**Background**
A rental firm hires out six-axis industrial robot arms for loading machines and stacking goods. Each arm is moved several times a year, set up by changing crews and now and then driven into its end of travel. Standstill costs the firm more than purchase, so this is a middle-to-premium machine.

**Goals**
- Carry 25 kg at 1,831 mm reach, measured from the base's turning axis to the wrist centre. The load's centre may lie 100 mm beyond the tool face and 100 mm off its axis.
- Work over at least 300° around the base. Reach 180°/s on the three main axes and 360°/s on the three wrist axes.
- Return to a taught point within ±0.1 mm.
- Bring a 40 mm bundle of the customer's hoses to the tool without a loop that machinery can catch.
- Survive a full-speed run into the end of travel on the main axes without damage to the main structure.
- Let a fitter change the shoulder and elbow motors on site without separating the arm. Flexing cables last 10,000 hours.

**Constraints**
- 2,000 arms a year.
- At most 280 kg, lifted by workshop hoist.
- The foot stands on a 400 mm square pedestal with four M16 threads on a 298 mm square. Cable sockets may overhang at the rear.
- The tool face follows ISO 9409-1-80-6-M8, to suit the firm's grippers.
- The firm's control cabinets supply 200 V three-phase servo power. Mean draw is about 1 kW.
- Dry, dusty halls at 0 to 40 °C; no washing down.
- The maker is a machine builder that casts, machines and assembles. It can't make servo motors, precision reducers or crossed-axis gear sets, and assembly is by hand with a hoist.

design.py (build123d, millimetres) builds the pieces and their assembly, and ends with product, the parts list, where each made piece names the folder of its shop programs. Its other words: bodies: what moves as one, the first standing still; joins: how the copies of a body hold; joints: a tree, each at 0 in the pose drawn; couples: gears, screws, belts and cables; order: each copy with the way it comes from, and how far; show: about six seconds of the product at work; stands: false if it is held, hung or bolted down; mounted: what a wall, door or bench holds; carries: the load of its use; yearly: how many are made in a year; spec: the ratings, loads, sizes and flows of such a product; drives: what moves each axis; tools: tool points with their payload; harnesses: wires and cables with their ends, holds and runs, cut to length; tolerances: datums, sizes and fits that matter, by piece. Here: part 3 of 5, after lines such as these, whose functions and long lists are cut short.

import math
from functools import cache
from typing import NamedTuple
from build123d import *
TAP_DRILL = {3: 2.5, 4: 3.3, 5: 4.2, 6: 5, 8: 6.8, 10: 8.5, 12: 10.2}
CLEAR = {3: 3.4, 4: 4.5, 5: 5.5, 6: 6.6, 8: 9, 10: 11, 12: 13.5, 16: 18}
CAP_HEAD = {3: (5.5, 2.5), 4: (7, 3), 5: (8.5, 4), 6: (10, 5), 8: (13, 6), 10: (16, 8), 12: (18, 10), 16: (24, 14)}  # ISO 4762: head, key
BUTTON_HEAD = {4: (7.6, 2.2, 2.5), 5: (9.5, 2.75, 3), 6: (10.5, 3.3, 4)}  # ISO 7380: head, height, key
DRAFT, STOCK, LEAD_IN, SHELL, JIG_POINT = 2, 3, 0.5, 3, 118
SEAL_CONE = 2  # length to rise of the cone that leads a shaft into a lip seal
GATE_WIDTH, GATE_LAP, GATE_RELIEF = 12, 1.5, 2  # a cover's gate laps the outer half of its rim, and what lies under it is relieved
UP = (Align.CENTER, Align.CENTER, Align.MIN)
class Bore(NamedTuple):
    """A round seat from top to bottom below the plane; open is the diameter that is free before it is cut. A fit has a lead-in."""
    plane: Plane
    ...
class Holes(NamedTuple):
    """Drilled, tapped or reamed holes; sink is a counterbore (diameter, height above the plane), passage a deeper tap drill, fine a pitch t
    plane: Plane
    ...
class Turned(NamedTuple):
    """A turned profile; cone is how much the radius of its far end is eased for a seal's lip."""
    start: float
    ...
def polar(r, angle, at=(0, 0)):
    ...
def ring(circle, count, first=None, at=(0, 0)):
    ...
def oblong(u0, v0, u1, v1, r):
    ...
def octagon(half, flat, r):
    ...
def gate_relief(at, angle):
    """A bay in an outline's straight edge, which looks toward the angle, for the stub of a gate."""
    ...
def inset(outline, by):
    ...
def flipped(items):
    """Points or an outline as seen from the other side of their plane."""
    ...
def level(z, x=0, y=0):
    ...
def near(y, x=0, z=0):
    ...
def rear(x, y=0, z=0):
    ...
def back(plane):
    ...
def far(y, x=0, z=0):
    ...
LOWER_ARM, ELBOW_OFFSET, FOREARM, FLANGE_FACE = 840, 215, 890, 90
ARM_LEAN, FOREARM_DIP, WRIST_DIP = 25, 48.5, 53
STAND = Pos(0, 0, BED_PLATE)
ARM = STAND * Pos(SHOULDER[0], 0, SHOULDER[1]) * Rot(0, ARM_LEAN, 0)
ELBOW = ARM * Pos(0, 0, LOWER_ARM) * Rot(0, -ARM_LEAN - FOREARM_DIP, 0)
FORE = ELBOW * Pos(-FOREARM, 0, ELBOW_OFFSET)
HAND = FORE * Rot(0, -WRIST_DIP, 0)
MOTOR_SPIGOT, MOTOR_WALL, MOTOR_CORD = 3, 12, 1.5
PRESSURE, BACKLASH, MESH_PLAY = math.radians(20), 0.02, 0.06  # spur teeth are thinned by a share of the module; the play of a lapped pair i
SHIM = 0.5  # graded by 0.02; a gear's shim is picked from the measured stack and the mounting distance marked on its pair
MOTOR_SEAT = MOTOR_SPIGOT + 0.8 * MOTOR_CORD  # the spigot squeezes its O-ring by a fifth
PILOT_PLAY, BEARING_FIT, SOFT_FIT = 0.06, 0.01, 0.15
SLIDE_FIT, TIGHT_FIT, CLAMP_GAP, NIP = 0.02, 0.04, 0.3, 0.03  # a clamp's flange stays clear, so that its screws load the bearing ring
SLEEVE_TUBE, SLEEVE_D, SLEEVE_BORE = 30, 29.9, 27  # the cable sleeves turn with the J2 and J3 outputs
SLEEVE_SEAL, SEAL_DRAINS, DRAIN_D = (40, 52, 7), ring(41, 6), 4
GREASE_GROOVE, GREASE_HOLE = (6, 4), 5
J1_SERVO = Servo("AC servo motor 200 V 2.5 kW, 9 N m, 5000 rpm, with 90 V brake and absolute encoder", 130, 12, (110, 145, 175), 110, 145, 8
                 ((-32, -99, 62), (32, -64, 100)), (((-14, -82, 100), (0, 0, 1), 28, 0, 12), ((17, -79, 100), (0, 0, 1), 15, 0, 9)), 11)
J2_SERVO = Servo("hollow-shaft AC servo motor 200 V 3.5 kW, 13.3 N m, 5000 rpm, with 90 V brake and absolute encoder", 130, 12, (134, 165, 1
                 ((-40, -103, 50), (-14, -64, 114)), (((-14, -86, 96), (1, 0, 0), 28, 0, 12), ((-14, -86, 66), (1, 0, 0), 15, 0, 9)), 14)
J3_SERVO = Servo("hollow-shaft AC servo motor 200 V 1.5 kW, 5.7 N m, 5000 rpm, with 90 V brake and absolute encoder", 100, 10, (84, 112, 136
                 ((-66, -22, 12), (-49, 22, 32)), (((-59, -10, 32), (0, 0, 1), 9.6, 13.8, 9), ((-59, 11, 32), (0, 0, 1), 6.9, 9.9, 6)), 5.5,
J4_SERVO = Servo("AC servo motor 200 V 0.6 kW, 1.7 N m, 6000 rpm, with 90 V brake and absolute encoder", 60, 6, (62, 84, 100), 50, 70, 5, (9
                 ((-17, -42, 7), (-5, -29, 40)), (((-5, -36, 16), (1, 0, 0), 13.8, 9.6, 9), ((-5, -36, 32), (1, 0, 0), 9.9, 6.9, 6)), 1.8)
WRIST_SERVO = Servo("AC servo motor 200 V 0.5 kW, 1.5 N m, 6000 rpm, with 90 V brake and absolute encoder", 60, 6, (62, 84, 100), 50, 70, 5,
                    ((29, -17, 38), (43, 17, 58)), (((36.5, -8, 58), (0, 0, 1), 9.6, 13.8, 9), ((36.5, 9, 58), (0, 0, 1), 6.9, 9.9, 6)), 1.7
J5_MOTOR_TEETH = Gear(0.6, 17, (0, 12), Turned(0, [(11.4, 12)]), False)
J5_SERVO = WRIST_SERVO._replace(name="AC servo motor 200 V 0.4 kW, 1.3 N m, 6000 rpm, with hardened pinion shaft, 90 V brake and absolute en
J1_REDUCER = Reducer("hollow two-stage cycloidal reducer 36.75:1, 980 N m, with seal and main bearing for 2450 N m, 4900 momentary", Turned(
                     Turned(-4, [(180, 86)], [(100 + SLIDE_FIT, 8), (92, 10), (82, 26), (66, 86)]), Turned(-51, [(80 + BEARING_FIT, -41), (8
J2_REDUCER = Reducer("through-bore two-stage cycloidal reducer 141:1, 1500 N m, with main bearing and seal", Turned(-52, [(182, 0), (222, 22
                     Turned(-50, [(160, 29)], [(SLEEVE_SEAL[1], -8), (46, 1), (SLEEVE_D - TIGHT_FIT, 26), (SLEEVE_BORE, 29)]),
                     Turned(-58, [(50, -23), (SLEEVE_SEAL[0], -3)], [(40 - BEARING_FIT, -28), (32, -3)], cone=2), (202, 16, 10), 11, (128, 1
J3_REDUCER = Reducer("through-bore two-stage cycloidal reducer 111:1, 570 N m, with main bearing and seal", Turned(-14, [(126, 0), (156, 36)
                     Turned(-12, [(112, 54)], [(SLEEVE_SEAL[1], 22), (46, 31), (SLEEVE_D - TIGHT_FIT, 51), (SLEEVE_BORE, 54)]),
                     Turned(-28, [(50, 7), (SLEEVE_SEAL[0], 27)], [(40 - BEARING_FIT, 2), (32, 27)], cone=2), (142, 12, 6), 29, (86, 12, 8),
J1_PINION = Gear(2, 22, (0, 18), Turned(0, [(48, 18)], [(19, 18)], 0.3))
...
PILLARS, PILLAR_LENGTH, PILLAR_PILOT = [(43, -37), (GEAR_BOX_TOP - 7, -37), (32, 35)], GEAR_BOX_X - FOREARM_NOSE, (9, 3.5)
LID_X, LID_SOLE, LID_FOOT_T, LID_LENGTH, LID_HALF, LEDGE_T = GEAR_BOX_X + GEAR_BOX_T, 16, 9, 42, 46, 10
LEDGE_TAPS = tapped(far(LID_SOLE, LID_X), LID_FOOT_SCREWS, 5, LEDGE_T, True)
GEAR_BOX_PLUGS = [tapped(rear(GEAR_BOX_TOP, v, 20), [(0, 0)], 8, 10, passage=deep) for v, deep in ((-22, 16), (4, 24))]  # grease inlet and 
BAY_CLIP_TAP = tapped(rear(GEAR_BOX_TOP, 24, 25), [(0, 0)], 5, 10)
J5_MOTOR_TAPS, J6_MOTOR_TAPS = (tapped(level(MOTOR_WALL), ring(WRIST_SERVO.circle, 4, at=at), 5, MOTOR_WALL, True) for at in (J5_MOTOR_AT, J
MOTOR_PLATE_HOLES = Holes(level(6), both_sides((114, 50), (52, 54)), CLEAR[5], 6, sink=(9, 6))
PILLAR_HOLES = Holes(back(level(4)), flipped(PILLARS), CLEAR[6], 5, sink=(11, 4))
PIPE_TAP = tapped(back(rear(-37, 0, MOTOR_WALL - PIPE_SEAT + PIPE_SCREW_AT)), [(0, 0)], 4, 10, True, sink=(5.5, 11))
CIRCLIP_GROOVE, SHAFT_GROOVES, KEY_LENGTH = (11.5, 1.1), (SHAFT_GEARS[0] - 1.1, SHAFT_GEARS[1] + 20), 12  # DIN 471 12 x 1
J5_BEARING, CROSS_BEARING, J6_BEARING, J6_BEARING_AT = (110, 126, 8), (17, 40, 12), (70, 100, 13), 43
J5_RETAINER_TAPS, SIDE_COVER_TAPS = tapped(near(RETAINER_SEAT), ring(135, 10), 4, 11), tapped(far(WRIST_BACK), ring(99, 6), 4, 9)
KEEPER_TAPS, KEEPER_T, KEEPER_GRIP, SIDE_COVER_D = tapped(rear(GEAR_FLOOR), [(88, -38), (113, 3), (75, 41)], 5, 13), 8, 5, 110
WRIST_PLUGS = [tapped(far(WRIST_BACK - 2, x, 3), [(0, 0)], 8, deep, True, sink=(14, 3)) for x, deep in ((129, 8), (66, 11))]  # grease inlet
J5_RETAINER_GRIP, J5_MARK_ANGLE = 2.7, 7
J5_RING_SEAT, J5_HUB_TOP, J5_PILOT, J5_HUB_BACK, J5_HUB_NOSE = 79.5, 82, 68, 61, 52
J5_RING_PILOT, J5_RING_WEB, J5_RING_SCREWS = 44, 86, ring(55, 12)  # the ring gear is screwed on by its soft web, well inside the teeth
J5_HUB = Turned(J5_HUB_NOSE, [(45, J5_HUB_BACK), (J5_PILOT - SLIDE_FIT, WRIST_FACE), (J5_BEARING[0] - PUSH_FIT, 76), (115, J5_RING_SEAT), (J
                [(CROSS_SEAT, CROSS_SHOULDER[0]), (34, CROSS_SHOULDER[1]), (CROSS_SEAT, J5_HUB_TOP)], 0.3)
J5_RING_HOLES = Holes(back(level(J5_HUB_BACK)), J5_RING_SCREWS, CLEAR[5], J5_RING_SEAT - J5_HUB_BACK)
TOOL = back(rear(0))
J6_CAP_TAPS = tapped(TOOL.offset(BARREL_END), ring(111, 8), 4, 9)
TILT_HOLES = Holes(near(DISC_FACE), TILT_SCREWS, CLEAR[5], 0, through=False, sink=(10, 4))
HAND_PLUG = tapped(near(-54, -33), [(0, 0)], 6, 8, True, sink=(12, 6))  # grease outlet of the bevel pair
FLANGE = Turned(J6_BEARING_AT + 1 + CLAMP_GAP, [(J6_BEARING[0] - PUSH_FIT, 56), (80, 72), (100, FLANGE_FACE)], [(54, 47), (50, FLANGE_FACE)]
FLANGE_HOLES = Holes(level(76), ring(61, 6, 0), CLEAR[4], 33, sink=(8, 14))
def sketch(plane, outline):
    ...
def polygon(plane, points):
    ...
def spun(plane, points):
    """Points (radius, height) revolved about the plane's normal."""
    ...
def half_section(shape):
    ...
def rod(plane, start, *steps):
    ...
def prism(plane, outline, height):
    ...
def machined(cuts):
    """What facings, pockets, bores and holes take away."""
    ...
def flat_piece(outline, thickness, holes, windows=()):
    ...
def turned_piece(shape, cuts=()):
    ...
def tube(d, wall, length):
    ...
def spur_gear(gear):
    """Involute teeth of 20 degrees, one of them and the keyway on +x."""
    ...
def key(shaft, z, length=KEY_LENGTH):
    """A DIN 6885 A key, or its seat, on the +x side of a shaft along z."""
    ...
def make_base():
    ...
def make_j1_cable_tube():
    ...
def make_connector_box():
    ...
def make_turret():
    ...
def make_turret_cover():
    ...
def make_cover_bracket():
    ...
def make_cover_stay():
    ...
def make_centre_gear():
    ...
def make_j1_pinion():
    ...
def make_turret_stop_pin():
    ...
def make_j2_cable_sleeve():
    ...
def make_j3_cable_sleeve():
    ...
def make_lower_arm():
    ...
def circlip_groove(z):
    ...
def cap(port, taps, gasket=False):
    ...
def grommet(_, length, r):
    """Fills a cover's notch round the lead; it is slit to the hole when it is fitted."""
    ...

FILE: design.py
FLATS = {
    "side_plate": (SIDE_PLATE, SIDE_PLATE_T, [(CLEAR[5], SIDE_TAPS[0].points)], []),
    "box_gasket": (BOX_FLANGE, GASKET_T, [(CLEAR[6], BOX_TAPS.points)], [inset(BOX_BODY, 8)]),
    "shoulder_cap": cap(ARM_PORTS[0], CAP_TAPS[0]),
    "shoulder_gasket": cap(ARM_PORTS[0], CAP_TAPS[0], True),
    "arm_cap": cap(ARM_PORTS[1], CAP_TAPS[1]),
    "arm_gasket": cap(ARM_PORTS[1], CAP_TAPS[1], True),
    "j4_rear_cover": (DRUM_SECTION, REAR_COVER_T, [(CLEAR[4], REAR_COVER_TAPS.points), (PIPE_BUSH_D, [(0, 0)])], []),
    "wrist_cover": ([(0, 0, SIDE_COVER_D / 2)], 2, [(CLEAR[4], SIDE_COVER_TAPS.points)], []),
    "wrist_gasket": ([(0, 0, SIDE_COVER_D / 2)], GASKET_T, [(CLEAR[4], SIDE_COVER_TAPS.points)], [[(0, 0, 44)]]),
    "j4_rear_gasket": ([(0, 0, J4_DRUM_R)], GASKET_T, [(CLEAR[4], REAR_COVER_TAPS.points)], [[(0, 0, COIL_BORE / 2)]]),
    "bay_gasket": (BAY_GASKET, FOAM_T, [(CLEAR[4], BAY_COVER_TAPS.points)], []),
    "arch_gasket": (ARCH_GASKET, FOAM_T, [], []),
    "dome_gasket": ([*DOME, *gate_relief(DOME_GATE, -90)], FOAM_T, [], [inset(DOME, SHELL + GATE_RELIEF + 0.2)]),
    "dome_grommet": grommet(*DOME_NOTCH),
    "j4_grommet": grommet(*J4_COVER_NOTCH),
    "j4_shim": ([(0, 0, 56)], SHIM, [(CLEAR[6], J4_INNER_BOLTS)], [[(0, 0, 42.7)]]),
    "j5_shim": ([(0, 0, 57.5)], SHIM, [(CLEAR[5], J5_RING_SCREWS)], [[(0, 0, J5_RING_PILOT / 2 + 0.2)]]),
}


def make_side_plate():
    return flat_piece(*FLATS["side_plate"])


def make_box_gasket():
    return flat_piece(*FLATS["box_gasket"])


def make_shoulder_cap():
    return flat_piece(*FLATS["shoulder_cap"])


def make_shoulder_gasket():
    return flat_piece(*FLATS["shoulder_gasket"])


def make_arm_cap():
    return flat_piece(*FLATS["arm_cap"])


def make_arm_gasket():
    return flat_piece(*FLATS["arm_gasket"])


def make_j4_rear_cover():
    return flat_piece(*FLATS["j4_rear_cover"])


def make_wrist_cover():
    return flat_piece(*FLATS["wrist_cover"])


def make_wrist_gasket():
    return flat_piece(*FLATS["wrist_gasket"])


def make_j4_rear_gasket():
    return flat_piece(*FLATS["j4_rear_gasket"])


def make_bay_gasket():
    return flat_piece(*FLATS["bay_gasket"])


def make_arch_gasket():
    return flat_piece(*FLATS["arch_gasket"])


def make_dome_gasket():
    return flat_piece(*FLATS["dome_gasket"])


def make_dome_grommet():
    return flat_piece(*FLATS["dome_grommet"])


def make_j4_grommet():
    return flat_piece(*FLATS["j4_grommet"])


def make_j4_shim():
    return flat_piece(*FLATS["j4_shim"])


def make_j5_shim():
    return flat_piece(*FLATS["j5_shim"])


def make_backup_board():
    return flat_piece(BOARD_OUTLINE, BOARD_T, [(3.2, BOARD_HOLES)])


# ================================================================ bought: motors and reducers
SHAFT_FLATS = 37  # across the flats of a hollow motor shaft


def rotor_steps(motor, air=0):
    """Journal, magnet drum, brake disc and encoder disc."""
    stator, brake, encoder = motor.lengths
    journal, size = motor.shaft[0] + 3 + 0.12 * air, motor.frame
    discs = [(0.55 * size, motor.flange + 6, stator - 8), (0.7 * size, stator + 7, stator + 12), (0.62 * size, brake + 4, brake + 6)]
    return [*(step for d, low, high in discs for step in ((journal, low - air), (d + 2 * air, high + air))), (journal, brake + 9 + air)]


def servo_case(motor, low, high, outline):
    with BuildPart() as case:
        extrude(sketch(level(low), outline), high - low, dir=(0, 0, 1))
        add(rod(Plane.XY, -MOTOR_SPIGOT, *rotor_steps(motor, 0.5)), mode=Mode.SUBTRACT)
    return case.part

def servo_outline(motor):
    return octagon(motor.frame / 2, 0.17 * motor.frame, 3)


def make_motor_stator(motor):
    half = motor.frame / 2
    with BuildPart() as stator:
        add(servo_case(motor, -MOTOR_SPIGOT, 0, [(0, 0, motor.pilot / 2 - 0.01)]))
        add(servo_case(motor, 0, motor.flange, oblong(-half, -half, half, half, 4)))
        add(servo_case(motor, motor.flange, motor.lengths[0], servo_outline(motor)))
        low, high = map(Vector, motor.block)
        with Locations((low + high) / 2):
            Box(*(high - low))
        for mouth, way, width, height, depth in motor.sockets:
            with BuildSketch(Plane(mouth, (1, 0, 0) if way[2] else (0, 0, 1), way)):
                if height:
                    Rectangle(width + 0.4, height + 0.4)
                else:
                    Circle(width / 2 + 0.2)
                    Circle(width / 4, mode=Mode.SUBTRACT)
            extrude(amount=-depth - 0.5, mode=Mode.SUBTRACT)
        with Locations(*ring(motor.circle, 4)):
            Cylinder(CLEAR[motor.screw] / 2, motor.flange, align=UP, mode=Mode.SUBTRACT)
    return stator.part


def make_motor_brake(motor):
    return servo_case(motor, *motor.lengths[:2], servo_outline(motor))


def make_motor_encoder(motor):
    with BuildPart() as encoder:
        add(servo_case(motor, *motor.lengths[1:], [(0, 0, 0.4 * motor.frame)]))
        fillet(encoder.edges().sort_by(Axis.Z)[-1], 0.05 * motor.frame)
        if motor.neck:
            add(rod(level(motor.lengths[2]), 0, (SLEEVE_TUBE + 8, motor.neck)))
        if motor.bore:
            Cylinder(SLEEVE_TUBE / 2, motor.lengths[2] + motor.neck, align=UP, mode=Mode.SUBTRACT)
    return encoder.part


def end_screw(motor):
    return 8 if motor.shaft[0] > 12 else 4


def flatted(d, low, high):
    with BuildPart() as seat:
        with BuildSketch(level(low)):
            Circle(d / 2)
            Rectangle(SHAFT_FLATS, d, mode=Mode.INTERSECT)
        extrude(amount=high - low)
    return seat.part


def make_motor_rotor(motor, seat):
    d, length = motor.shaft
    with BuildPart() as rotor:
        add(rod(Plane.XY, seat - length, *rotor_steps(motor)))
        if motor.bore:
            add(flatted(d, -length, seat - length))
            Cylinder(motor.bore / 2, 400, mode=Mode.SUBTRACT)
        elif motor.teeth:
            add(Pos(0, 0, -length) * spur_gear(motor.teeth))
        else:
            add([rod(Plane.XY, 0.3 - length, (d, seat - length)), key(d, seat / 2 - length, seat - 3)])
            add(rod(Plane.XY, -length, (end_screw(motor), 3 * end_screw(motor) - length)), mode=Mode.SUBTRACT)
    return rotor.part


def carrier_steps(unit, play=0):
    """The output carrier, with the collar that its main bearings hold."""
    d, end = unit.carrier.outside[0]
    middle = (unit.carrier.start + end) / 2
    return [(d + 2 * play, middle - 8 - play), (d + 6 + 2 * play, middle + 8 + play), (d + 2 * play - PILOT_PLAY, end)]


def make_reducer_case(unit):
    circle, count, thread = unit.case_bolts
    pilot = unit.case.outside[0][0]
    with BuildPart() as case:
        revolve(half_section(unit.case._replace(outside=[(pilot - PILOT_PLAY, 0), *unit.case.outside[1:]])), Axis.Z)
        add(rod(Plane.XY, unit.case.start, *carrier_steps(unit, 0.05)), mode=Mode.SUBTRACT)
        revolve(half_section(Turned(-5.4, [(pilot + 2, -2.6)], [(pilot - 3, -2.6)], 0)), Axis.Z, mode=Mode.SUBTRACT)
        add(machined([Holes(level(unit.grip), ring(circle, count), CLEAR[thread], unit.grip, sink=(CAP_HEAD[thread][0] + 1, 20))]), mode=Mode.SUBTRACT)
    return case.part


def make_reducer_carrier(unit):
    circle, count, thread = unit.carrier_bolts
    with BuildPart() as carrier:
        revolve(half_section(unit.carrier._replace(outside=carrier_steps(unit))), Axis.Z)
        with Locations(*((*at, unit.carrier.outside[0][1]) for at in ring(circle, count))):
            Hole(thread / 2, 2 * thread)
        face, (width, depth) = unit.carrier.outside[0][1], GREASE_GROOVE
        add(Pos(0, 0, face - depth) * tube(2 * unit.grease_r + width, width, depth), mode=Mode.SUBTRACT)
        with PolarLocations(unit.grease_r, 3, 60):
            Hole(GREASE_HOLE / 2)
        if unit is not J1_REDUCER:
            with Locations(*SEAL_DRAINS):
                Hole(DRAIN_D / 2)
    return carrier.part


def make_reducer_input(unit):
    with BuildPart() as gear:
        if unit is J1_REDUCER:
            revolve(half_section(unit.gear), Axis.Z)
            with Locations(*CENTRE_GEAR_CUTS[0].points):
                Hole(CLEAR[5] / 2)
        else:
            revolve(half_section(unit.gear._replace(inside=unit.gear.inside[1:])), Axis.Z)
            add(flatted(unit.gear.inside[0][0], unit.gear.start, unit.gear.inside[0][1]), mode=Mode.SUBTRACT)
    return gear.part


# ================================================================ bought: lapped hypoid and bevel sets
J4_RING_SEAT, J6_NUT_SEAT = J4_BEARING_X + J4_BEARING[2] + SHIM, 91.5
J4_TIPS, J5_TIPS, J6_TIPS = J4_PINION_AT[0] - J4_HYPOID.rise - J4_RING_SEAT, J5_PINION_AT[0] - J5_HYPOID.rise, J6_PINION_AT[0] - J6_HYPOID.rise
J4_RING = Turned(-4, [(84.98, 0), (112, 1), (170, J4_TIPS)], [(80, RING_WEB - SLEEVE_SPIGOT - 0.5), (85, RING_WEB), (2 * J4_HYPOID.inner_r, J4_TIPS)], 0.3)
J5_RING = Turned(J5_RING_SEAT + SHIM, [(118, J5_TIPS)], [(J5_RING_PILOT, J5_RING_WEB), (2 * J5_HYPOID.inner_r, J5_TIPS)], 0.3)
J6_RING = Turned(J5_HUB_TOP + SHIM, [(22, 83.5), (42, J5_RING_WEB + 1), (78, J6_TIPS)], [(14, J6_NUT_SEAT), (2 * J6_HYPOID.inner_r, J6_TIPS)], 0.3)
J4_WHEEL_AT, J4_NUT_AT = CARRIER_SEAT - 14, CARRIER_SEAT + TAPER_SPACING + TAPER_BEARING[2]
BEVEL_WHEEL_BACK = FLANGE.start - CLAMP_GAP
SPLINE = (18, 15.84, 14.24)  # DIN 5480 16 x 0.8: teeth, tip and root; straight flanks


def thread_half(pair, r):
    """Half the thickness of a pinion's tooth along its axis, at a radius."""
    return math.pi * pair.module / 4 + (pair.tip_r - pair.module - r) * math.tan(PRESSURE)


def tooth_space(pair, r, below):
    """The angles between which a pinion's tooth sweeps through the ring, at a radius and a depth below the pinion's axis."""
    travel, chord = pair.module * pair.teeth / 2, math.sqrt(pair.tip_r ** 2 - below ** 2)
    limits = []
    for across in (chord * k / 20 for k in range(-20, 21)):
        angle = math.asin((abs(pair.offset) + across) / r)
        middle = r * math.cos(angle) + travel * angle - pair.module * pair.starts / 2 * math.atan2(across, below)
        limits += [(middle + side * (thread_half(pair, math.hypot(across, below)) + MESH_PLAY / 2)) / travel for side in (-1, 1)]
    return [pair.hand * math.degrees(pick(limits)) for pick in (min, max)]


def hypoid_ring(pair, blank, turn):
    """The teeth are generated by the pinion, whose axis lies at the angle turn."""
    top, outer_r, m = blank.outside[-1][1], blank.outside[-1][0] / 2, pair.module
    sections = []
    for k in range(5):
        r = pair.inner_r - 0.5 + (outer_r - pair.inner_r + 1) * k / 4
        sides = list(zip(*([Vector(*polar(r, angle), top - depth * m) for angle in tooth_space(pair, r, pair.rise + depth * m)] for depth in (-0.1, 0.8, 1.7))))
        left, right = ([*side[:2], side[2] + (side[2] - side[1]) * 0.6] for side in sides)
        sections.append(Wire([Edge.make_spline(left), Edge.make_line(left[2], right[2]), Edge.make_spline(right[::-1]), Edge.make_line(right[0], left[0])]))
    with BuildPart() as wheel:
        revolve(half_section(blank), Axis.Z)
        with PolarLocations(0, pair.teeth, turn):
            add(Solid.make_loft(sections), mode=Mode.SUBTRACT)
    return wheel.part


def hypoid_head(pair):
    """The pinion's teeth wind round z; at z = 0 one of them would stand on -x, toward the ring."""
    low, high = pair.head
    radii = [pair.tip_r - depth * pair.module for depth in (2.25, 1.1, 0)]
    turn, half = 180 + 360 * low / pair.lead, [360 * thread_half(pair, r) / abs(pair.lead) for r in radii]
    rim = []
    for middle in (turn + 360 * k / pair.starts for k in range(pair.starts)):
        rising, falling = ([polar(r, middle + side * angle) for r, angle in zip(radii, half)] for side in (-1, 1))
        root = falling[0], polar(radii[0], middle + 180 / pair.starts), polar(radii[0], middle + 360 / pair.starts - half[0])
        rim += [Edge.make_three_point_arc(*arc) for arc in (rising, (rising[2], polar(pair.tip_r, middle), falling[2]), falling[::-1], root)]
    count = math.ceil(2 * (high - low) / abs(pair.lead))
    length = (high - low) / count
    twisted = Solid.extrude_linear_with_rotation(level(low) * Face(Wire(rim)), (0, 0, low), (0, 0, length), 360 * length / pair.lead)
    slices = [Pos(0, 0, k * length) * Rot(0, 0, 360 * k * length / pair.lead) * twisted for k in range(count)]
    ends = [slices[k].faces().filter_by(GeomType.PLANE).sort_by(Axis.Z)[k] for k in (0, -1)]
    return Solid(Shell([*ends, *(face for part in slices for face in part.faces().filter_by(GeomType.PLANE, reverse=True))]))


def bevel_gear(blank, teeth, mate, first):
    """Straight teeth on a spherical involute; the apex is the origin, and first the angle of a tooth space."""
    pitch, distance = math.atan2(teeth, mate), BEVEL_MODULE * math.hypot(teeth, mate) / 2
    base = math.asin(math.sin(pitch) * math.cos(PRESSURE))

    def roll(cone):
        return math.acos(min(math.cos(cone) / math.cos(base), 1)) / math.sin(base) - math.acos(min(math.tan(base) / math.tan(cone), 1))

    cones = [pitch + height * BEVEL_MODULE / distance for height in (-1.2, 0, 1.15)]
    halves = [math.degrees(math.pi / 2 / teeth + MESH_PLAY / 2 / BEVEL_MODULE / teeth + roll(cone) - roll(pitch)) for cone in cones]
    sections = []
    for z in (0.37 * BEVEL_MODULE * mate, 0.6 * BEVEL_MODULE * mate):
        left, right = ([(*polar(z * math.tan(cone), first + side * half), z) for cone, half in zip(cones, halves)] for side in (-1, 1))
        sections.append(Wire([Edge.make_three_point_arc(*left), Edge.make_line(left[2], right[2]), Edge.make_three_point_arc(*right[::-1]), Edge.make_line(right[0], left[0])]))
    with BuildPart() as gear:
        revolve(polygon(Plane.XZ, blank), Axis.Z)
        with PolarLocations(0, teeth):
            add(Solid.make_loft(sections, ruled=True), mode=Mode.SUBTRACT)
    return gear.part


def make_j4_ring_gear():
    with BuildPart() as wheel:
        add(hypoid_ring(J4_HYPOID, J4_RING, 180 + J4_SLANT))
        with Locations(*J4_INNER_BOLTS):
            Hole(CLEAR[6] / 2)
    return wheel.part


def make_j5_ring_gear():
    with BuildPart() as wheel:
        add(hypoid_ring(J5_HYPOID, J5_RING, WRIST_DIP))
        with Locations(*J5_RING_SCREWS):
            Hole(2.5, J5_RING_WEB + 1)
    return wheel.part


def spline(low, high, play=0):
    teeth, tip, root = SPLINE
    corners = [polar(d / 2 + play, (k + share) * 360 / teeth) for k in range(teeth) for d, share in ((root, 0), (tip, 0.2), (tip, 0.5), (root, 0.7))]
    return Solid.extrude(polygon(level(low), corners), (0, 0, high - low))


def make_j6_ring_gear():
    with BuildPart() as wheel:
        add(hypoid_ring(J6_HYPOID, J6_RING, WRIST_DIP))
        add(spline(J6_RING.start, J6_NUT_SEAT, 0.02), mode=Mode.SUBTRACT)
    return wheel.part


def make_j4_hypoid_pinion():
    bore, _, width = TAPER_BEARING
    with BuildPart() as pinion:
        add(hypoid_head(J4_HYPOID))
        add(rod(Plane.XY, J4_HYPOID.head[1], (30, J4_WHEEL_AT), (bore + BEARING_FIT, CARRIER_SEAT + width), (bore - BEARING_FIT, J4_NUT_AT - 1), (bore, J4_NUT_AT + 7)))
        add(key(bore, J4_WHEEL_AT + 7), mode=Mode.SUBTRACT)
    return pinion.part


def pinion_bearings(pair):
    return PINION_SEAT, GEAR_FLOOR - SHIM - pair.bearing[2]


def make_wrist_hypoid_pinion(pair):
    """The front bearing goes on over the teeth."""
    (front, tail), (bore, _, width) = pinion_bearings(pair), pair.bearing
    with BuildPart() as pinion:
        add(hypoid_head(pair))
        add(rod(Plane.XY, pair.head[1], (19.6, front - 1), (bore + BEARING_FIT, front + width), (25, tail), (bore + BEARING_FIT, GEAR_FLOOR), (12, GEAR_FLOOR + 24)))
        add([key(12, GEAR_FLOOR + 10), circlip_groove(GEAR_FLOOR + 20)], mode=Mode.SUBTRACT)
    return pinion.part


def make_bevel_pinion():
    wheel, teeth = J6_BEVEL
    with BuildPart() as pinion:
        add(bevel_gear([(0, 34.5), (25.4, 34.5), (30.8, 41.9), (24.7, 46), (0, 46)], teeth, wheel, 180 / teeth))
        add(rod(Plane.XY, 46, (22, J5_HUB.start - SHIM), (16.99, J6_RING.start - 0.2), (14, J6_NUT_SEAT + 8)))
        add(spline(J6_RING.start - 0.2, J6_NUT_SEAT - 0.5))
    return pinion.part


def make_bevel_wheel():
    seat, rear_face = J6_BEARING_AT - SHIM, BEVEL_WHEEL_BACK
    blank = [(25, 11), (25.5, 11), (27.5, 11 + 2 * SEAL_CONE), (27.5, 26.3), (33.6, 26.3), (36.5, 22), (44.5, 26.8), (44.5, seat - 1), (39.5, seat - 1), (39.5, seat), (34.95, seat), (34.95, rear_face),
             (26.99, rear_face), (26.99, rear_face + 2.5), (25, rear_face + 2.5)]
    with BuildPart() as wheel:
        add(bevel_gear(blank, *J6_BEVEL, 0))
        with Locations(*((*at, rear_face) for at in FLANGE_HOLES.points)):
            Hole(2, 10)
    return wheel.part


# ================================================================ bought: standard parts
@cache
def make_bearing(bore, outside, width):
    """Inner and outer ring; the balls or rollers are one rib that stands in the inner raceway"""
    land, track = (bore + share * (outside - bore) for share in (0.32, 0.24))
    inner, outer = ([(land + 2 * air, 0.35 * width + air), (track + 2 * air, 0.65 * width - air), (land + 2 * air, width)] for air in (0, 0.05))
    blank = Turned(0, [(outside, width)], [(bore, width)], 0.3)
    return turned_piece(blank) & rod(Plane.XY, 0, *inner), turned_piece(blank) - rod(Plane.XY, 0, *outer)


def make_taper_bearing(cup):
    """The cone, with its back on z = 0, or the cup that lifts off it; rollers and cage are one with the cone"""
    (bore, outside, width), (cup_width, small_d, angle) = TAPER_BEARING, TAPER_CUP
    race = [(small_d / 2 + (width - z) * math.tan(math.radians(angle)) - 0.05 * (not cup), z) for z in (width - cup_width, width)]
    with BuildPart() as bearing_ring:
        revolve(half_section(Turned(cup * (width - cup_width), [(outside, width)], [(bore, width)], 0.3)), Axis.Z)
        add(spun(Plane.XY, [(0, 0), (small_d / 2, 0), *race, (0, width)]), mode=Mode.SUBTRACT if cup else Mode.INTERSECT)
    return bearing_ring.part


def make_j4_bearing(outer):
    bore, outside, width = J4_BEARING
    race = [(d + 0.1 * outer, z + shift * outer) for d, z, shift in ((120, 7, -0.05), (128, width - 7, 0.05), (120, width, 0))]
    with BuildPart() as bearing_ring:
        revolve(half_section(Turned(0, [(outside - PILOT_PLAY, width)], race) if outer else Turned(0, race, [(bore, width)])), Axis.Z)
        with Locations(*(J4_OUTER_BOLTS if outer else J4_INNER_BOLTS)):
            Hole(2.5 if outer else CLEAR[6] / 2)
    return bearing_ring.part


def make_lip_seal(shaft, outside, width):
    shares = [(1, 0), (1, 1), (0.75, 1), (0.75, 0.3), (0.4, 0.3), (0.4, 0.9), (0.2, 0.9), (0, 0.72), (0, 0.62), (0.2, 0.3), (0.2, 0)]
    return spun(Plane.XY, [((shaft + a * (outside + SOFT_FIT - shaft)) / 2, b * width) for a, b in shares])


def make_o_ring(bore, cord=2):
    with BuildPart() as o_ring:
        Torus((bore + cord) / 2, cord / 2)
    return o_ring.part


def make_motor_o_ring(motor):
    return make_o_ring(motor.pilot - 2 * MOTOR_CORD, MOTOR_CORD)


@cache
def make_screw(standard, d, length):
    with BuildPart() as screw:
        shank = [(0, -length), (d / 2 - 0.5, -length), (d / 2, 0.5 - length), (d / 2, 0)]
        if standard == "ISO4762":
            (head, across), high = CAP_HEAD[d], d
            crown = [(head / 2, 0), (head / 2, 0.9 * d), (head / 2 - 0.1 * d, d)]
        elif standard == "ISO7380":
            head, high, across = BUTTON_HEAD[d]
            crown = [(head / 2, 0), (head / 2, 0.2 * high), (0.42 * head, 0.6 * high), (0.25 * head, high)]
        else:
            crown, high, across = [], 0, d / 2
        revolve(polygon(Plane.XZ, [*shank, *crown, (0, high)]), Axis.Z)
        with BuildSketch(level(high)):
            RegularPolygon(across / 2, 6, major_radius=False)
        extrude(amount=-0.55 * (high or 0.7 * d), mode=Mode.SUBTRACT)
    return screw.part


def make_floor_bolt():
    with BuildPart() as bolt:
        with BuildSketch():
            RegularPolygon(12, 6, major_radius=False)
        extrude(amount=10)
        add(spun(Plane.XY, [(0, 0), (14, 0), (14, 8.8), (11.8, 10), (0, 10)]), mode=Mode.INTERSECT)
        add(rod(Plane.XY, -50, (16, 0)))
    return bolt.part


def make_washer(bore, outside, thickness):
    return tube(outside, (outside - bore) / 2, thickness)


def make_lock_nut():
    with BuildPart() as nut:
        with BuildSketch():
            RegularPolygon(10.5, 6, major_radius=False)
            Circle(7, mode=Mode.SUBTRACT)
        extrude(amount=7)
    return nut.part


def make_slotted_nut():
    with BuildPart() as nut:
        revolve(half_section(Turned(0, [(32, 1.5), (38, 7)], [(25, 7)], 0.3)), Axis.Z)
        with PolarLocations(19, 4):
            Box(4, 5, 7, align=UP, mode=Mode.SUBTRACT)
    return nut.part


def make_wave_washer(bore, outside, thickness, height, waves):
    rise, count = (height - thickness) / 2, 8 * waves
    rims = [Edge.make_spline([Vector(*polar(d / 2, 360 * k / count), rise * (1 - math.cos(k * math.pi / 4))) for k in range(count)], periodic=True) for d in (bore, outside)]
    return Solid.extrude(Face.make_surface_from_curves(*rims), (0, 0, thickness))


UNION_BACK, TOOL_SOCKET_BACK, HOSE_D = -15, -9, 3


def panel_fitting(thread, length, across, nose, bore):
    """A threaded body under a sealing hexagon; nose is its diameter and height outside."""
    with BuildPart() as fitting:
        with BuildSketch():
            RegularPolygon(across / 2, 6, major_radius=False)
        extrude(amount=4)
        revolve(half_section(Turned(length, [(thread, 2), nose])), Axis.Z)
        add(rod(Plane.XY, *bore), mode=Mode.SUBTRACT)
    return fitting.part


def make_air_union():
    return panel_fitting(AIR_INLET.d, UNION_BACK, 14, (10, 12), (UNION_BACK, (HOSE_D, 12)))


def make_tool_socket():
    return panel_fitting(TOOL_SOCKET_TAP.d, TOOL_SOCKET_BACK, 19, (15, 13), (5, (12, 13)))


def make_circlip():
    with BuildPart() as clip:
        add(make_washer(CIRCLIP_GROOVE[0], 16.5, 1))
        with Locations((-7, 0, 0)):
            Box(6, 2, 4, mode=Mode.SUBTRACT)
    return clip.part


def clip_eye(d):
    return -d / 2 - 7.5, 0, d / 2 + 2.5


def make_p_clip(d):
    x, _, z = clip_eye(d)
    with BuildPart() as clip:
        with BuildSketch(Plane.XZ):
            Polygon((x, 0), (6.5, 0), (6.5, CLIP_FOOT), (x, CLIP_FOOT), align=None)
            with Locations((x, z)):
                Circle(z - 0.1)
                Circle(d / 2, mode=Mode.SUBTRACT)
        extrude(amount=6, both=True)
        Hole(CLEAR[5] / 2)
    return clip.part


def make_pipe_clamp():
    with BuildPart() as clamp:
        with BuildSketch():
            for band, mode in ((1, Mode.ADD), (0, Mode.SUBTRACT)):
                Circle(PIPE_D / 2 + band, mode=mode)
                with Locations((PIPE_LAY, 0)):
                    Circle(WRIST_BUNDLE / 2 + band, mode=mode)
        extrude(amount=5, both=True)
    return clamp.part


def make_eye_bolt():
    with BuildPart() as bolt:
        add(spun(Plane.XY, [(0, -17), (5, -17), (5, 0), (12.5, 0), (12.5, 4), (9, 8), (0, 8)]))
        with Locations(near(0, 0, 23)):
            Torus(17.5, 4.8)
    return bolt.part


def make_socket_housing(socket):
    peg, grip = ((socket.span / 2 + beyond, height) for beyond, height in (LEVER_PEG, LEVER_GRIP))
    with BuildPart() as housing:
        add(flat_piece(socket.outline(*SOCKET_FLANGE), 4, [(CLEAR[4], socket.holes)]))
        extrude(sketch(Plane.XY, socket.outline(*SOCKET_BODY)), 22, dir=(0, 0, 1))
        with PolarLocations(0, 2):
            add([prism(near(y), [(*peg, 6), (*grip, 5)], LEVER_T) for y in (LEVER_WIDTH / 2 - 2, 2 + LEVER_T - LEVER_WIDTH / 2)])
            add([rod(near(0, *at), -half, (d, half)) for at, d, half in ((peg, 6, LEVER_WIDTH / 2), (grip, 8, LEVER_WIDTH / 2 - 3))])
        extrude(sketch(Plane.XY, socket.outline(*SOCKET_INSERT)), 22, dir=(0, 0, 1), mode=Mode.SUBTRACT)
    return housing.part


class Module(NamedTuple):
    """A module in the power socket's frame: its slot from the middle, the contacts in each row, their cavities' diameter, and what a contact is rated for."""
    slot: float
    rows: tuple
    cavity: float
    amps: float
    mm2: float


INSERT_BACK, INSERT_FACE, CAVITY_DEPTH = -8, 18, 8
MODULE_PITCH, MODULE_FIELD, MODULE_SEAM, FRAME_EARTH = 14.7, (12, 30), 0.4, 36
MODULES = {"J1 module": Module(-0.5, (4,), 6, 40, 6), "J2 module": Module(-1.5, (4,), 6, 40, 6), "phase module": Module(0.5, (6, 6), 3, 10, 2.5), "brake module": Module(1.5, (6, 5, 6), 3, 10, 2.5)}


def make_socket_insert():
    with BuildPart() as insert:
        extrude(sketch(level(INSERT_BACK), SIGNAL_SOCKET.outline(*SOCKET_INSERT)), INSERT_FACE - INSERT_BACK, dir=(0, 0, 1))
        with Locations((0, 0, INSERT_FACE)), GridLocations(7.5, 5, 7, 6):
            Hole(1.2, CAVITY_DEPTH)
    return insert.part


def make_power_socket_insert():
    with BuildPart() as insert:
        extrude(sketch(level(INSERT_BACK), POWER_SOCKET.outline(*SOCKET_INSERT)), INSERT_FACE - INSERT_BACK, dir=(0, 0, 1))
        with Locations((0, 0, INSERT_FACE)), GridLocations(MODULE_PITCH, 0, len(MODULES) + 1, 1):
            Box(MODULE_SEAM, SOCKET_INSERT[1], 2, mode=Mode.SUBTRACT)
        for module in MODULES.values():
            for k, count in enumerate(module.rows):
                row = module.slot * MODULE_PITCH + MODULE_FIELD[0] * ((k + 0.5) / len(module.rows) - 0.5)
                with Locations((row, 0, INSERT_FACE)), GridLocations(0, MODULE_FIELD[1] / max(module.rows), 1, count):
                    Hole(module.cavity / 2, CAVITY_DEPTH)
    return insert.part


def make_battery_case():
    with BuildPart() as case:
        extrude(sketch(rear(-73), [(-23, 3, 3), (16, 3, 3), (40, 28, 3), (-9, 54, 3), (-25, 33, 3)]), 146, dir=(1, 0, 0))
        add(flat_piece(oblong(-86, -12, 86, 12, 4), 4, [(CLEAR[4], BATTERY_TAPS.points)]))
        add(rod(level(0, *BATTERY_LEAD), -BATTERY_NECK, (11.6, 0)))  # bushes the leads through the box
    return case.part


# ================================================================ places
def on(frame, plane, z=0, at=(0, 0), turn=0):
    return frame * Location(plane) * Pos(*at, z) * Rot(0, 0, turn)


def point(place, *xyz):
    return [round(v, 3) for v in (place * Pos(*xyz or (0, 0, 0))).position]


def way(place, *xyz):
    return [round(v, 6) for v in ((place * Pos(*xyz or (0, 0, 1))).position - place.position).normalized()]


def meshed(driver, at, turn, follower, follower_at):
    """How far a gear is turned when it is in mesh with another."""
    line = math.degrees(math.atan2(follower_at[1] - at[1], follower_at[0] - at[0]))
    return line + 180 + (180 - (turn - line) * driver.teeth) / follower.teeth


OVER = Rot(180, 0, 0)
J1, J2, J3 = on(STAND, J1_FACE), on(STAND, J2_FACE), on(ELBOW, J3_FACE)
J4, ALONG, J5, J5_FIXED, J6 = on(ELBOW, rear(0, 0, ELBOW_OFFSET)), on(FORE, rear(0)), on(HAND, far(0)), on(FORE, far(0)), on(HAND, TOOL)
J1_CASE = J1 * Rot(0, 0, -J1_MOTOR_ANGLE)
J2_OUTPUT, J3_OUTPUT = on(ARM, far(UPRIGHT[1])), on(ARM, far(PLATE_FACES[1], 0, LOWER_ARM))
POWER_AT, SIGNAL_AT = (BOX * Pos(*socket.at, BOX_DEPTH) for socket in SOCKETS)
CARRIER_AT = on(ELBOW, CARRIER_FACE)
PLATE_AT, GEAR_BOX_AT, GEAR_LID_AT = (ALONG * Pos(0, 0, x) for x in (WRIST_JOINT, GEAR_BOX_X, LID_X))
PARTITION_AT = J4 * Pos(0, 0, COIL_FLOOR)
J4_RING_AT, J4_COVER_AT = J4 * Pos(0, 0, J4_RING_SEAT), CARRIER_AT * Pos(0, 0, MOTOR_WALL)
MOTORS = {"J1": on(STAND, J1_MOTOR_FACE), "J2": on(STAND, J2_MOTOR_FACE), "J3": on(ELBOW, J3_MOTOR_FACE), "J4": CARRIER_AT * Pos(*J4_MOTOR_AT, MOTOR_WALL),
          "J5": PLATE_AT * Pos(*J5_MOTOR_AT, MOTOR_WALL), "J6": GEAR_LID_AT * Pos(*J6_MOTOR_AT, MOTOR_WALL) * Rot(0, 0, -90)}
SERVOS = dict(zip(MOTORS, (J1_SERVO, J2_SERVO, J3_SERVO, J4_SERVO, J5_SERVO, WRIST_SERVO)))
SHAFT_TURN = meshed(TRANSFER_GEAR, J6_PINION_AT, 0, TRANSFER_GEAR, SHAFT_AT)
ROTOR_TURNS = (meshed(CENTRE_GEAR, (0, 0), 0, J1_PINION, J1_MOTOR_AT), 0, 0, meshed(J4_WHEEL, J4_PINION_AT, 0, WRIST_PINION, J4_MOTOR_AT),
               meshed(J5_WHEEL, J5_PINION_AT, 0, J5_MOTOR_TEETH, J5_MOTOR_AT), meshed(WRIST_WHEEL, SHAFT_AT, SHAFT_TURN, WRIST_PINION, J6_MOTOR_AT))
ROTORS = {axis: at * Rot(0, 0, turn) for (axis, at), turn in zip(MOTORS.items(), ROTOR_TURNS)}
SHAFT_ENDS = {axis: at * Pos(0, 0, -SERVOS[axis].shaft[1]) for axis, at in ROTORS.items()}

WRIST_AXES, KEYED_AXES = ("J4", "J5", "J6"), ("J4", "J6")
J4_PINION, J5_PINION, J6_PINION, SHAFT = on(ELBOW, SLANT, 0, J4_PINION_AT), ALONG * Pos(*J5_PINION_AT), ALONG * Pos(*J6_PINION_AT), ALONG * Pos(*SHAFT_AT) * Rot(0, 0, SHAFT_TURN)
CENTRE_BEARINGS = [STAND * Pos(0, 0, TURRET_FOOT + z) for z in (-8, 41)]
TAPER_BEARINGS = [J4_PINION * Pos(0, 0, CARRIER_SEAT), J4_PINION * Pos(0, 0, J4_NUT_AT) * OVER]  # back to back; the cups are pressed into the carrier on the bench
J5_PINION_BEARINGS, J6_PINION_BEARINGS = ([ALONG * Pos(*at, x) for x in pinion_bearings(pair)] for pair, at in WRIST_PAIRS.values())  # face to face, with sliding cups; a shim under the keeper sets the preload
CROSS_BEARINGS = [J5 * Pos(0, 0, y) for y in (J5_HUB.start, J5_HUB_TOP - CROSS_BEARING[2])]
MOTOR_RINGS = {axis: at * Pos(0, 0, -(MOTOR_SPIGOT + MOTOR_SEAT) / 2) for axis, at in MOTORS.items()}
TRUNK, POWER_BUNDLE, ARM_BUNDLE = 13, 10, 12  # the rubber of clips and bushes squeezes the bundles
CLIP_FOOT = 2  # each power clip slides sideways onto the foot of a trunk clip, shares its screw and looks the other way
CLIPS = {"base": (on(STAND, BASE_CLIP_TAP.plane, turn=90), TRUNK), "turret": (on(STAND, TURRET_CLIP_TAP.plane), TRUNK), "floor": (on(STAND, FLOOR_CLIP_TAP.plane, turn=90), ARM_BUNDLE),
         "base power": (on(STAND, BASE_CLIP_TAP.plane, CLIP_FOOT, turn=-90), POWER_BUNDLE), "turret power": (on(STAND, TURRET_CLIP_TAP.plane, CLIP_FOOT, turn=180), POWER_BUNDLE),
         **{name: (on(ARM, ARM_CLIP_TAPS.plane, 0, at), ARM_BUNDLE) for name, at in zip(("arm", "upper"), ARM_CLIP_TAPS.points)},
         "coil": (on(PARTITION_AT, PARTITION_CUTS[0].plane, 0, PARTITION_CUTS[0].points[0], 180 + COIL_START + COIL_TOE_IN), CONDUIT_D), "bay": (on(GEAR_BOX_AT, BAY_CLIP_TAP.plane), MOTOR_LEAD)}
CLAMP_BUSH = Turned(-10, [(SLEEVE_TUBE + SOFT_FIT, 0), (36, 2)], [(ARM_BUNDLE, 2)])
EDGE_BUSH = Turned(-10, [(SLEEVE_BORE - 0.05, 0), (32, 3)], [(25, 3)], 0.4)
THROUGH_BORES = [(J2, J2_REDUCER), (J3, J3_REDUCER)]
SLEEVES = [at * Pos(0, 0, unit.carrier.inside[-2][1]) * OVER for at, unit in THROUGH_BORES]
SLEEVE_SEALS = [at * Pos(0, 0, unit.carrier.inside[0][1] - k * SLEEVE_SEAL[2]) * OVER for at, unit in THROUGH_BORES for k in (0, 1)]
EDGE_BUSHES = [at * Pos(0, 0, unit.carrier.inside[-1][1]) for at, unit in THROUGH_BORES]
GROMMETS = {"Dome": (on(ELBOW, DOME_NOTCH[0]), DOME_NOTCH[1]), "J4": (on(J4_COVER_AT, J4_COVER_NOTCH[0]), J4_COVER_NOTCH[1])}
UNIONS, TOOL_SOCKET = [on(BOX, AIR_INLET.plane, 0, AIR_INLET.points[0]), on(ELBOW, AIR_OUTLET.plane)], on(ELBOW, TOOL_SOCKET_TAP.plane)
CORE_PLUG = Turned(-ARM_WALL - 3, [(CORE_PLUG_D + 1.2, -ARM_WALL - 0.4), (CORE_PLUG_D, 0), (55, 2.5)], edge=0.6)
PIPE_BUSH = Turned(-2, [(PIPE_BUSH_D + 1, -0.2), (PIPE_BUSH_D, REAR_COVER_T), (68, 5)], [(PIPE_D + 0.2, 5)])
HOLE_PLUG = Turned(-10, [(TAP_DRILL[10] + SOFT_FIT, 0), (19, 6)])
CLAMP_BUSHES = [MOTORS[axis] * Pos(0, 0, SERVOS[axis].lengths[2] + SERVOS[axis].neck) for axis in ("J2", "J3")]
PIPE_CLAMPS_AT = [ALONG * Pos(0, 0, x) * Rot(0, 0, angle) for x, angle in PIPE_CLAMPS]
J3_STOP = on(ELBOW, J3_FACE, 0, flipped([J3_STOP_AT])[0])


def heads(frame, holes, grip=0):
    """Places of the screws that go into these holes through a given thickness."""
    return [on(frame, holes.plane, grip, at) for at in holes.points]


def from_behind(frame, holes, depth):
    return [at * OVER for at in heads(frame, holes, -depth)]


CAP, BUTTON, PLUG = "ISO4762", "ISO7380", "ISO4026"
WASHER = {4: (4.3, 9, 0.8), 8: (8.4, 16, 1.6), 12: (13, 24, 2.5)}  # ISO 7089: bore, outside, thickness
WASHERS = {f"{use} screw": f"{use} washer" for use in ("J2 output", "J3 output", "Turret cover", "Dome")}
# Cap screws are of class 12.9. Screws and nuts are set with thread locker, which also seals the threads that open into grease;
# the machined joint faces round the grease get flange sealant
SCREWS = {  # standard, thread, length, body, places
    "J1 output screw": (CAP, 12, 45, "base", heads(STAND, DECK_HOLES)),
    "Tube screw": (CAP, 5, 12, "base", heads(STAND, TUBE_TAPS, -J1_TUBE.start)),
    "Side plate screw": (BUTTON, 5, 10, "base", [at for taps in SIDE_TAPS for at in heads(STAND, taps, SIDE_PLATE_T)]),
    "Box screw": (CAP, 6, 20, "base", heads(STAND, BOX_TAPS, GASKET_T + BOX_FLANGE_T)),
    "Socket screw": (CAP, 4, 10, "base", heads(BOX, SOCKET_TAPS, 4)),
    "Board screw": (CAP, 3, 8, "base", from_behind(BOX, BOARD_TAPS, BOARD_TAPS.depth + BOARD_T)),
    "Battery case screw": (CAP, 4, 12, "base", heads(BOX, BATTERY_TAPS, 4)),
    "Base clip screw": (CAP, 5, 12, "base", heads(STAND, BASE_CLIP_TAP, 2 * CLIP_FOOT)),
    "Earth screw": (CAP, 5, 10, "base", heads(STAND, EARTH_TAP, 0.8)),
    "Base grease plug": (PLUG, 8, 8, "base", heads(STAND, BASE_PLUG, -1.5)),
    "Centre gear screw": (CAP, 5, 16, "J1 centre gear", heads(STAND * Pos(0, 0, CENTRE_GEAR_Z), CENTRE_GEAR_CUTS[0], 6)),
    "J1 case screw": (CAP, 10, 35, "turret", heads(STAND, J1_CASE_TAPS, J1_REDUCER.grip)),
    "J1 motor screw": (CAP, 8, 25, "turret", heads(STAND, J1_MOTOR_TAPS, J1_SERVO.flange)),
    "J1 pinion screw": (CAP, 8, 20, "J1 rotor", [SHAFT_ENDS["J1"] * Pos(0, 0, -2) * OVER]),
    "J2 case screw": (CAP, 10, 30, "turret", heads(STAND, J2_CASE_TAPS, J2_REDUCER.grip)),
    "J2 motor screw": (CAP, 8, 25, "turret", heads(STAND, J2_MOTOR_TAPS, J2_SERVO.flange)),
    "Turret bracket screw": (CAP, 5, 10, "turret", heads(STAND, HOOD_TAPS, BRACKET_T)),
    "Turret clip screw": (CAP, 5, 12, "turret", heads(STAND, TURRET_CLIP_TAP, 2 * CLIP_FOOT) + heads(STAND, FLOOR_CLIP_TAP, CLIP_FOOT)),
    "Turret cover screw": (BUTTON, COVER_SCREW, 8, "turret", [at for holes in HOOD_HOLES for at in heads(STAND, holes)]),
    "Turret grease plug": (PLUG, 8, 8, "turret", [at for taps in TURRET_PLUGS for at in heads(STAND, taps)]),
    "J2 output screw": (CAP, 12, 40, "lower arm", from_behind(ARM, ARM_HUB_HOLES[0], ARM_HUB_HOLES[0].depth - 3)),
    "J3 output screw": (CAP, 8, 40, "lower arm", from_behind(ARM, ARM_HUB_HOLES[1], ARM_HUB_HOLES[1].depth - 3)),
    "Buffer screw": (CAP, 10, 55, "lower arm", heads(ARM, BUFFER_TAP, BUFFER.inside[0][1])),
    "Arm clip screw": (CAP, 5, 12, "lower arm", heads(ARM, ARM_CLIP_TAPS, CLIP_FOOT)),
    "Arm earth screw": (CAP, 5, 10, "lower arm", heads(ARM, ARM_EARTH_TAP, 0.8)),
    "Arm cap screw": (BUTTON, 4, 12, "lower arm", [at for taps in CAP_TAPS for at in heads(ARM, taps, GASKET_T + CAP_T)]),
    "Arm grease plug": (PLUG, 8, 8, "lower arm", [at for taps in ARM_PLUGS for at in heads(ARM, taps, -2)]),
    "J3 case screw": (CAP, 6, 40, "elbow", heads(ELBOW, J3_CASE_TAPS, J3_REDUCER.grip)),
    "J3 motor screw": (CAP, 8, 25, "elbow", heads(ELBOW, J3_MOTOR_TAPS, J3_SERVO.flange)),
    "J3 stop screw": (CAP, 10, 45, "elbow", heads(ELBOW, J3_STOP_TAPS, J3_STOP_T)),
    "Partition screw": (PLUG, 8, 20, "elbow", heads(ELBOW, PARTITION_TAP, 20.05 - PARTITION_TAP.depth)),
    "Dome bracket screw": (CAP, 5, 10, "elbow", heads(ELBOW, DOME_TAPS, BRACKET_T)),
    "Dome screw": (BUTTON, COVER_SCREW, 8, "elbow", [at for holes in DOME_HOLES for at in heads(ELBOW, holes)]),
    "J4 bearing screw": (CAP, 5, 30, "elbow", heads(ELBOW, J4_BEARING_HOLES)),
    "Carrier screw": (CAP, 6, 25, "elbow", heads(ELBOW, CARRIER_TAPS, MOTOR_WALL)),
    "Carrier rim screw": (CAP, 6, 20, "elbow", heads(ELBOW, CARRIER_RIM_TAPS, RIM_GRIP)),
    "J4 motor screw": (CAP, 5, 16, "elbow", heads(CARRIER_AT, J4_MOTOR_TAPS, J4_SERVO.flange)),
    "J4 cover screw": (CAP, 4, 12, "elbow", heads(CARRIER_AT, J4_COVER_TAPS, SHELL)),
    "Coil clip screw": (BUTTON, 5, 10, "elbow", heads(PARTITION_AT, PARTITION_CUTS[0], CLIP_FOOT)),
    "Rear cover screw": (BUTTON, 4, 12, "elbow", heads(ELBOW, REAR_COVER_TAPS, GASKET_T + REAR_COVER_T)),
    "Elbow grease plug": (PLUG, 8, 8, "elbow", [at for taps in ELBOW_PLUGS for at in heads(ELBOW, taps)]),
    "Forearm screw": (CAP, 6, 100, "forearm", [J4_RING_AT * Pos(*at, RING_WEB + 3) for at in J4_INNER_BOLTS]),
    "Forearm cover screw": (CAP, 4, 12, "forearm", heads(FORE, BAY_COVER_TAPS, FOAM_GAP + SHELL)),
    "Forearm plug": (PLUG, 8, 8, "forearm", heads(FORE, FOREARM_PLUG)),
    "Wrist screw": (CAP, 6, 40, "forearm", [ALONG * Pos(*at, WRIST_SEAT) * OVER for at in WRIST_BOLTS]),
    "Motor plate screw": (CAP, 5, 16, "forearm", heads(PLATE_AT, MOTOR_PLATE_HOLES)),
    "Pillar screw": (BUTTON, 6, 20, "forearm", heads(PLATE_AT, PILLAR_HOLES)),
    "Gear box screw": (CAP, 6, 55, "forearm", [GEAR_LID_AT * Pos(*at, MOTOR_WALL) for at in PILLARS]),
    "Lid foot screw": (CAP, 5, 20, "forearm", heads(FORE, LEDGE_TAPS, LID_FOOT_T)),
    "J5 motor screw": (CAP, 5, 16, "forearm", heads(PLATE_AT, J5_MOTOR_TAPS, WRIST_SERVO.flange)),
    "J6 motor screw": (CAP, 5, 16, "forearm", heads(GEAR_LID_AT, J6_MOTOR_TAPS, WRIST_SERVO.flange)),
    "Pipe screw": (PLUG, 4, 12, "forearm", heads(PLATE_AT, PIPE_TAP, 0.2)),
    "Keeper screw": (BUTTON, 5, 16, "forearm", heads(FORE, KEEPER_TAPS, KEEPER_GRIP)),
    "Bay clip screw": (BUTTON, 5, 10, "forearm", heads(GEAR_BOX_AT, BAY_CLIP_TAP, CLIP_FOOT)),
    "Gear box grease plug": (PLUG, 8, 8, "forearm", [at for taps in GEAR_BOX_PLUGS for at in heads(GEAR_BOX_AT, taps)]),
    "Wrist grease plug": (PLUG, 8, 8, "forearm", [at for taps in WRIST_PLUGS for at in heads(FORE, taps)]),
    "Hand grease plug": (BUTTON, 6, 8, "hand", heads(HAND, HAND_PLUG)),
    "J5 retainer screw": (BUTTON, 4, 12, "forearm", heads(FORE, J5_RETAINER_TAPS, J5_RETAINER_GRIP)),
    "Wrist cover screw": (BUTTON, 4, 10, "forearm", heads(FORE, SIDE_COVER_TAPS, GASKET_T + 2)),
    "J5 ring screw": (CAP, 5, 25, "hand", heads(J5, J5_RING_HOLES)),
    "Tilting housing screw": (CAP, 5, 25, "hand", heads(HAND, TILT_HOLES)),
    "J6 cap screw": (CAP, 4, 12, "hand", heads(HAND, J6_CAP_TAPS, 5)),
    "Flange screw": (CAP, 4, 40, "flange", heads(J6, FLANGE_HOLES)),
    **{f"{axis} pinion screw": (CAP, 4, 10, f"{axis} rotor", [SHAFT_ENDS[axis] * Pos(0, 0, -1) * OVER]) for axis in KEYED_AXES},
}


def screws(name):
    standard, d, length, _, places = SCREWS[name]
    return [at * Pos(0, 0, WASHER[d][2] if name in WASHERS else 0) * make_screw(standard, d, length) for at in places]


def washers(name):
    _, d, _, _, places = SCREWS[name]
    return copies(make_washer(*WASHER[d]), places)


def copies(piece, places):
    return [at * piece for at in places]


if __name__ == "__main__":
    assembly = Compound(children=[
        STAND * make_base(),  # Base-1
        *copies(make_washer(17, 30, 3), heads(STAND, FLOOR_HOLES)),  # Floor washer
        *copies(make_side_plate(), [on(STAND, face) for face in SIDE_FACES]),  # Side plate
        STAND * Pos(0, 0, DECK[0]) * make_j1_cable_tube(),  # J1 cable tube-1
        BOX * Pos(0, 0, -GASKET_T) * make_box_gasket(),  # Box gasket-1
        BOX * make_connector_box(),  # Connector box-1
        POWER_AT * make_socket_housing(POWER_SOCKET),  # Power socket housing-1
        POWER_AT * make_power_socket_insert(),  # Power socket insert-1
        SIGNAL_AT * make_socket_housing(SIGNAL_SOCKET),  # Socket housing-1
        SIGNAL_AT * make_socket_insert(),  # Socket insert-1
        BOX * Pos(BOARD_AT) * OVER * make_backup_board(),  # Backup board-1
        on(BOX, BATTERY_SEAT) * make_battery_case(),  # Battery case-1
        *copies(make_air_union(), UNIONS),  # Air union
        TOOL_SOCKET * make_tool_socket(),  # Tool socket-1
        *copies(make_p_clip(TRUNK), [CLIPS["base"][0], CLIPS["turret"][0]]),  # Trunk clip
        *copies(make_p_clip(POWER_BUNDLE), [CLIPS["base power"][0], CLIPS["turret power"][0]]),  # Power clip
        J1_CASE * make_reducer_case(J1_REDUCER),  # J1 reducer case-1
        J1 * make_reducer_carrier(J1_REDUCER),  # J1 reducer carrier-1
        J1 * make_reducer_input(J1_REDUCER),  # J1 reducer input-1
        J1 * Pos(0, 0, -4) * make_o_ring(207),  # J1 O-ring-1
        STAND * Pos(0, 0, CENTRE_GEAR_Z) * make_centre_gear(),  # Centre gear-1
        *copies(make_bearing(80, 100, 10)[0], CENTRE_BEARINGS),  # Centre bearing inner ring
        *copies(make_bearing(80, 100, 10)[1], CENTRE_BEARINGS),  # Centre bearing outer ring
        CENTRE_BEARINGS[1] * Pos(0, 0, 10) * make_wave_washer(89, 99, 0.6, 2.2, 5),  # Centre wave washer-1
        STAND * Pos(0, 0, J1_SEAL_Z) * OVER * make_lip_seal(60, 72, 8),  # J1 seal-1
        SHAFT_ENDS["J1"] * make_j1_pinion(),  # J1 pinion-1
        SHAFT_ENDS["J1"] * OVER * make_washer(8.4, 24, 2),  # J1 pinion washer-1
        STAND * make_turret(),  # Turret-1
        STAND * make_turret_cover(),  # Turret cover-1
        *copies(make_cover_bracket(), [*(STAND * at for at in HOOD_BRACKETS[:2]), *(ELBOW * at for at in DOME_BRACKETS)]),  # Cover bracket
        STAND * HOOD_BRACKETS[2] * make_cover_stay(),  # Cover stay-1
        *copies(make_eye_bolt(), [STAND * Pos(at) * Rot(0, 0, EYE_TURN) for at in EYES]),  # Eye bolt

        *copies(turned_piece(HOLE_PLUG), [STAND * Pos(*at, TURRET_FLOOR - 6) for at in flipped(CLAMP_HOLES.points)]),  # Hole plug
        *copies(make_turret_stop_pin(), [on(STAND, seat.plane, -seat.bottom, seat.at) for seat in STOP_SEATS]),  # Turret stop pin
        MOTORS["J1"] * make_motor_stator(J1_SERVO),  # J1 motor stator-1
        MOTORS["J1"] * make_motor_brake(J1_SERVO),  # J1 motor brake-1
        MOTORS["J1"] * make_motor_encoder(J1_SERVO),  # J1 motor encoder-1
        ROTORS["J1"] * make_motor_rotor(J1_SERVO, 18),  # J1 motor rotor-1
        MOTORS["J2"] * make_motor_stator(J2_SERVO),  # J2 motor stator-1
        MOTORS["J2"] * make_motor_brake(J2_SERVO),  # J2 motor brake-1
        MOTORS["J2"] * make_motor_encoder(J2_SERVO),  # J2 motor encoder-1
        ROTORS["J2"] * make_motor_rotor(J2_SERVO, 30),  # J2 motor rotor-1
        MOTORS["J3"] * make_motor_stator(J3_SERVO),  # J3 motor stator-1
        MOTORS["J3"] * make_motor_brake(J3_SERVO),  # J3 motor brake-1
        MOTORS["J3"] * make_motor_encoder(J3_SERVO),  # J3 motor encoder-1
        ROTORS["J3"] * make_motor_rotor(J3_SERVO, 30),  # J3 motor rotor-1
        MOTORS["J4"] * make_motor_stator(J4_SERVO),  # J4 motor stator-1
        MOTORS["J4"] * make_motor_brake(J4_SERVO),  # J4 motor brake-1
        MOTORS["J4"] * make_motor_encoder(J4_SERVO),  # J4 motor encoder-1
        ROTORS["J4"] * make_motor_rotor(J4_SERVO, 14),  # J4 motor rotor-1
        MOTORS["J5"] * make_motor_stator(J5_SERVO),  # J5 motor stator-1
        MOTORS["J5"] * make_motor_brake(J5_SERVO),  # J5 motor brake-1
        MOTORS["J5"] * make_motor_encoder(J5_SERVO),  # J5 motor encoder-1
        ROTORS["J5"] * make_motor_rotor(J5_SERVO, J5_MOTOR_TEETH.face[1]),  # J5 motor rotor-1
        MOTORS["J6"] * make_motor_stator(WRIST_SERVO),  # Wrist motor stator-1
        MOTORS["J6"] * make_motor_brake(WRIST_SERVO),  # Wrist motor brake-1
        MOTORS["J6"] * make_motor_encoder(WRIST_SERVO),  # Wrist motor encoder-1
        ROTORS["J6"] * make_motor_rotor(WRIST_SERVO, 14),  # Wrist motor rotor-1
        *copies(make_motor_o_ring(J1_SERVO), [MOTOR_RINGS["J1"], MOTOR_RINGS["J2"]]),  # Turret motor O-ring
        MOTOR_RINGS["J3"] * make_motor_o_ring(J3_SERVO),  # J3 motor O-ring-1
        *copies(make_motor_o_ring(WRIST_SERVO), [MOTOR_RINGS[axis] for axis in WRIST_AXES]),  # Wrist motor O-ring
        J2 * make_reducer_case(J2_REDUCER),  # J2 reducer case-1
        J2_OUTPUT * make_reducer_carrier(J2_REDUCER),  # J2 reducer carrier-1
        J2 * make_reducer_input(J2_REDUCER),  # J2 reducer input-1
        J2 * Pos(0, 0, -4) * make_o_ring(179),  # J2 O-ring-1
        SLEEVES[0] * make_j2_cable_sleeve(),  # J2 cable sleeve-1
        SLEEVES[1] * make_j3_cable_sleeve(),  # J3 cable sleeve-1
        *copies(make_lip_seal(*SLEEVE_SEAL), SLEEVE_SEALS),  # Sleeve seal
        *copies(turned_piece(CLAMP_BUSH), CLAMP_BUSHES),  # Clamp bush
        *copies(turned_piece(EDGE_BUSH), EDGE_BUSHES),  # Edge bush
        ARM * make_lower_arm(),  # Lower arm-1
        on(ARM, CAP_TAPS[0].plane) * make_shoulder_gasket(),  # Shoulder gasket-1
        on(ARM, CAP_TAPS[0].plane, GASKET_T) * make_shoulder_cap(),  # Shoulder cap-1
        *copies(make_arm_gasket(), [on(ARM, taps.plane) for taps in CAP_TAPS[1:]]),  # Arm gasket
        *copies(make_arm_cap(), [on(ARM, taps.plane, GASKET_T) for taps in CAP_TAPS[1:]]),  # Arm cap
        on(ARM, near(ARM_FACE, *CORE_PLUG_AT)) * turned_piece(CORE_PLUG, [Bore(back(level(CORE_PLUG.start)), CORE_PLUG_D - 3, 0, -CORE_PLUG.start)]),  # Core plug-1
        on(ARM, BUFFER_TAP.plane) * turned_piece(BUFFER),  # J2 buffer-1
        *copies(make_p_clip(ARM_BUNDLE), [CLIPS[place][0] for place in ("arm", "upper", "floor")]),  # Arm clip
        J3 * make_reducer_case(J3_REDUCER),  # J3 reducer case-1
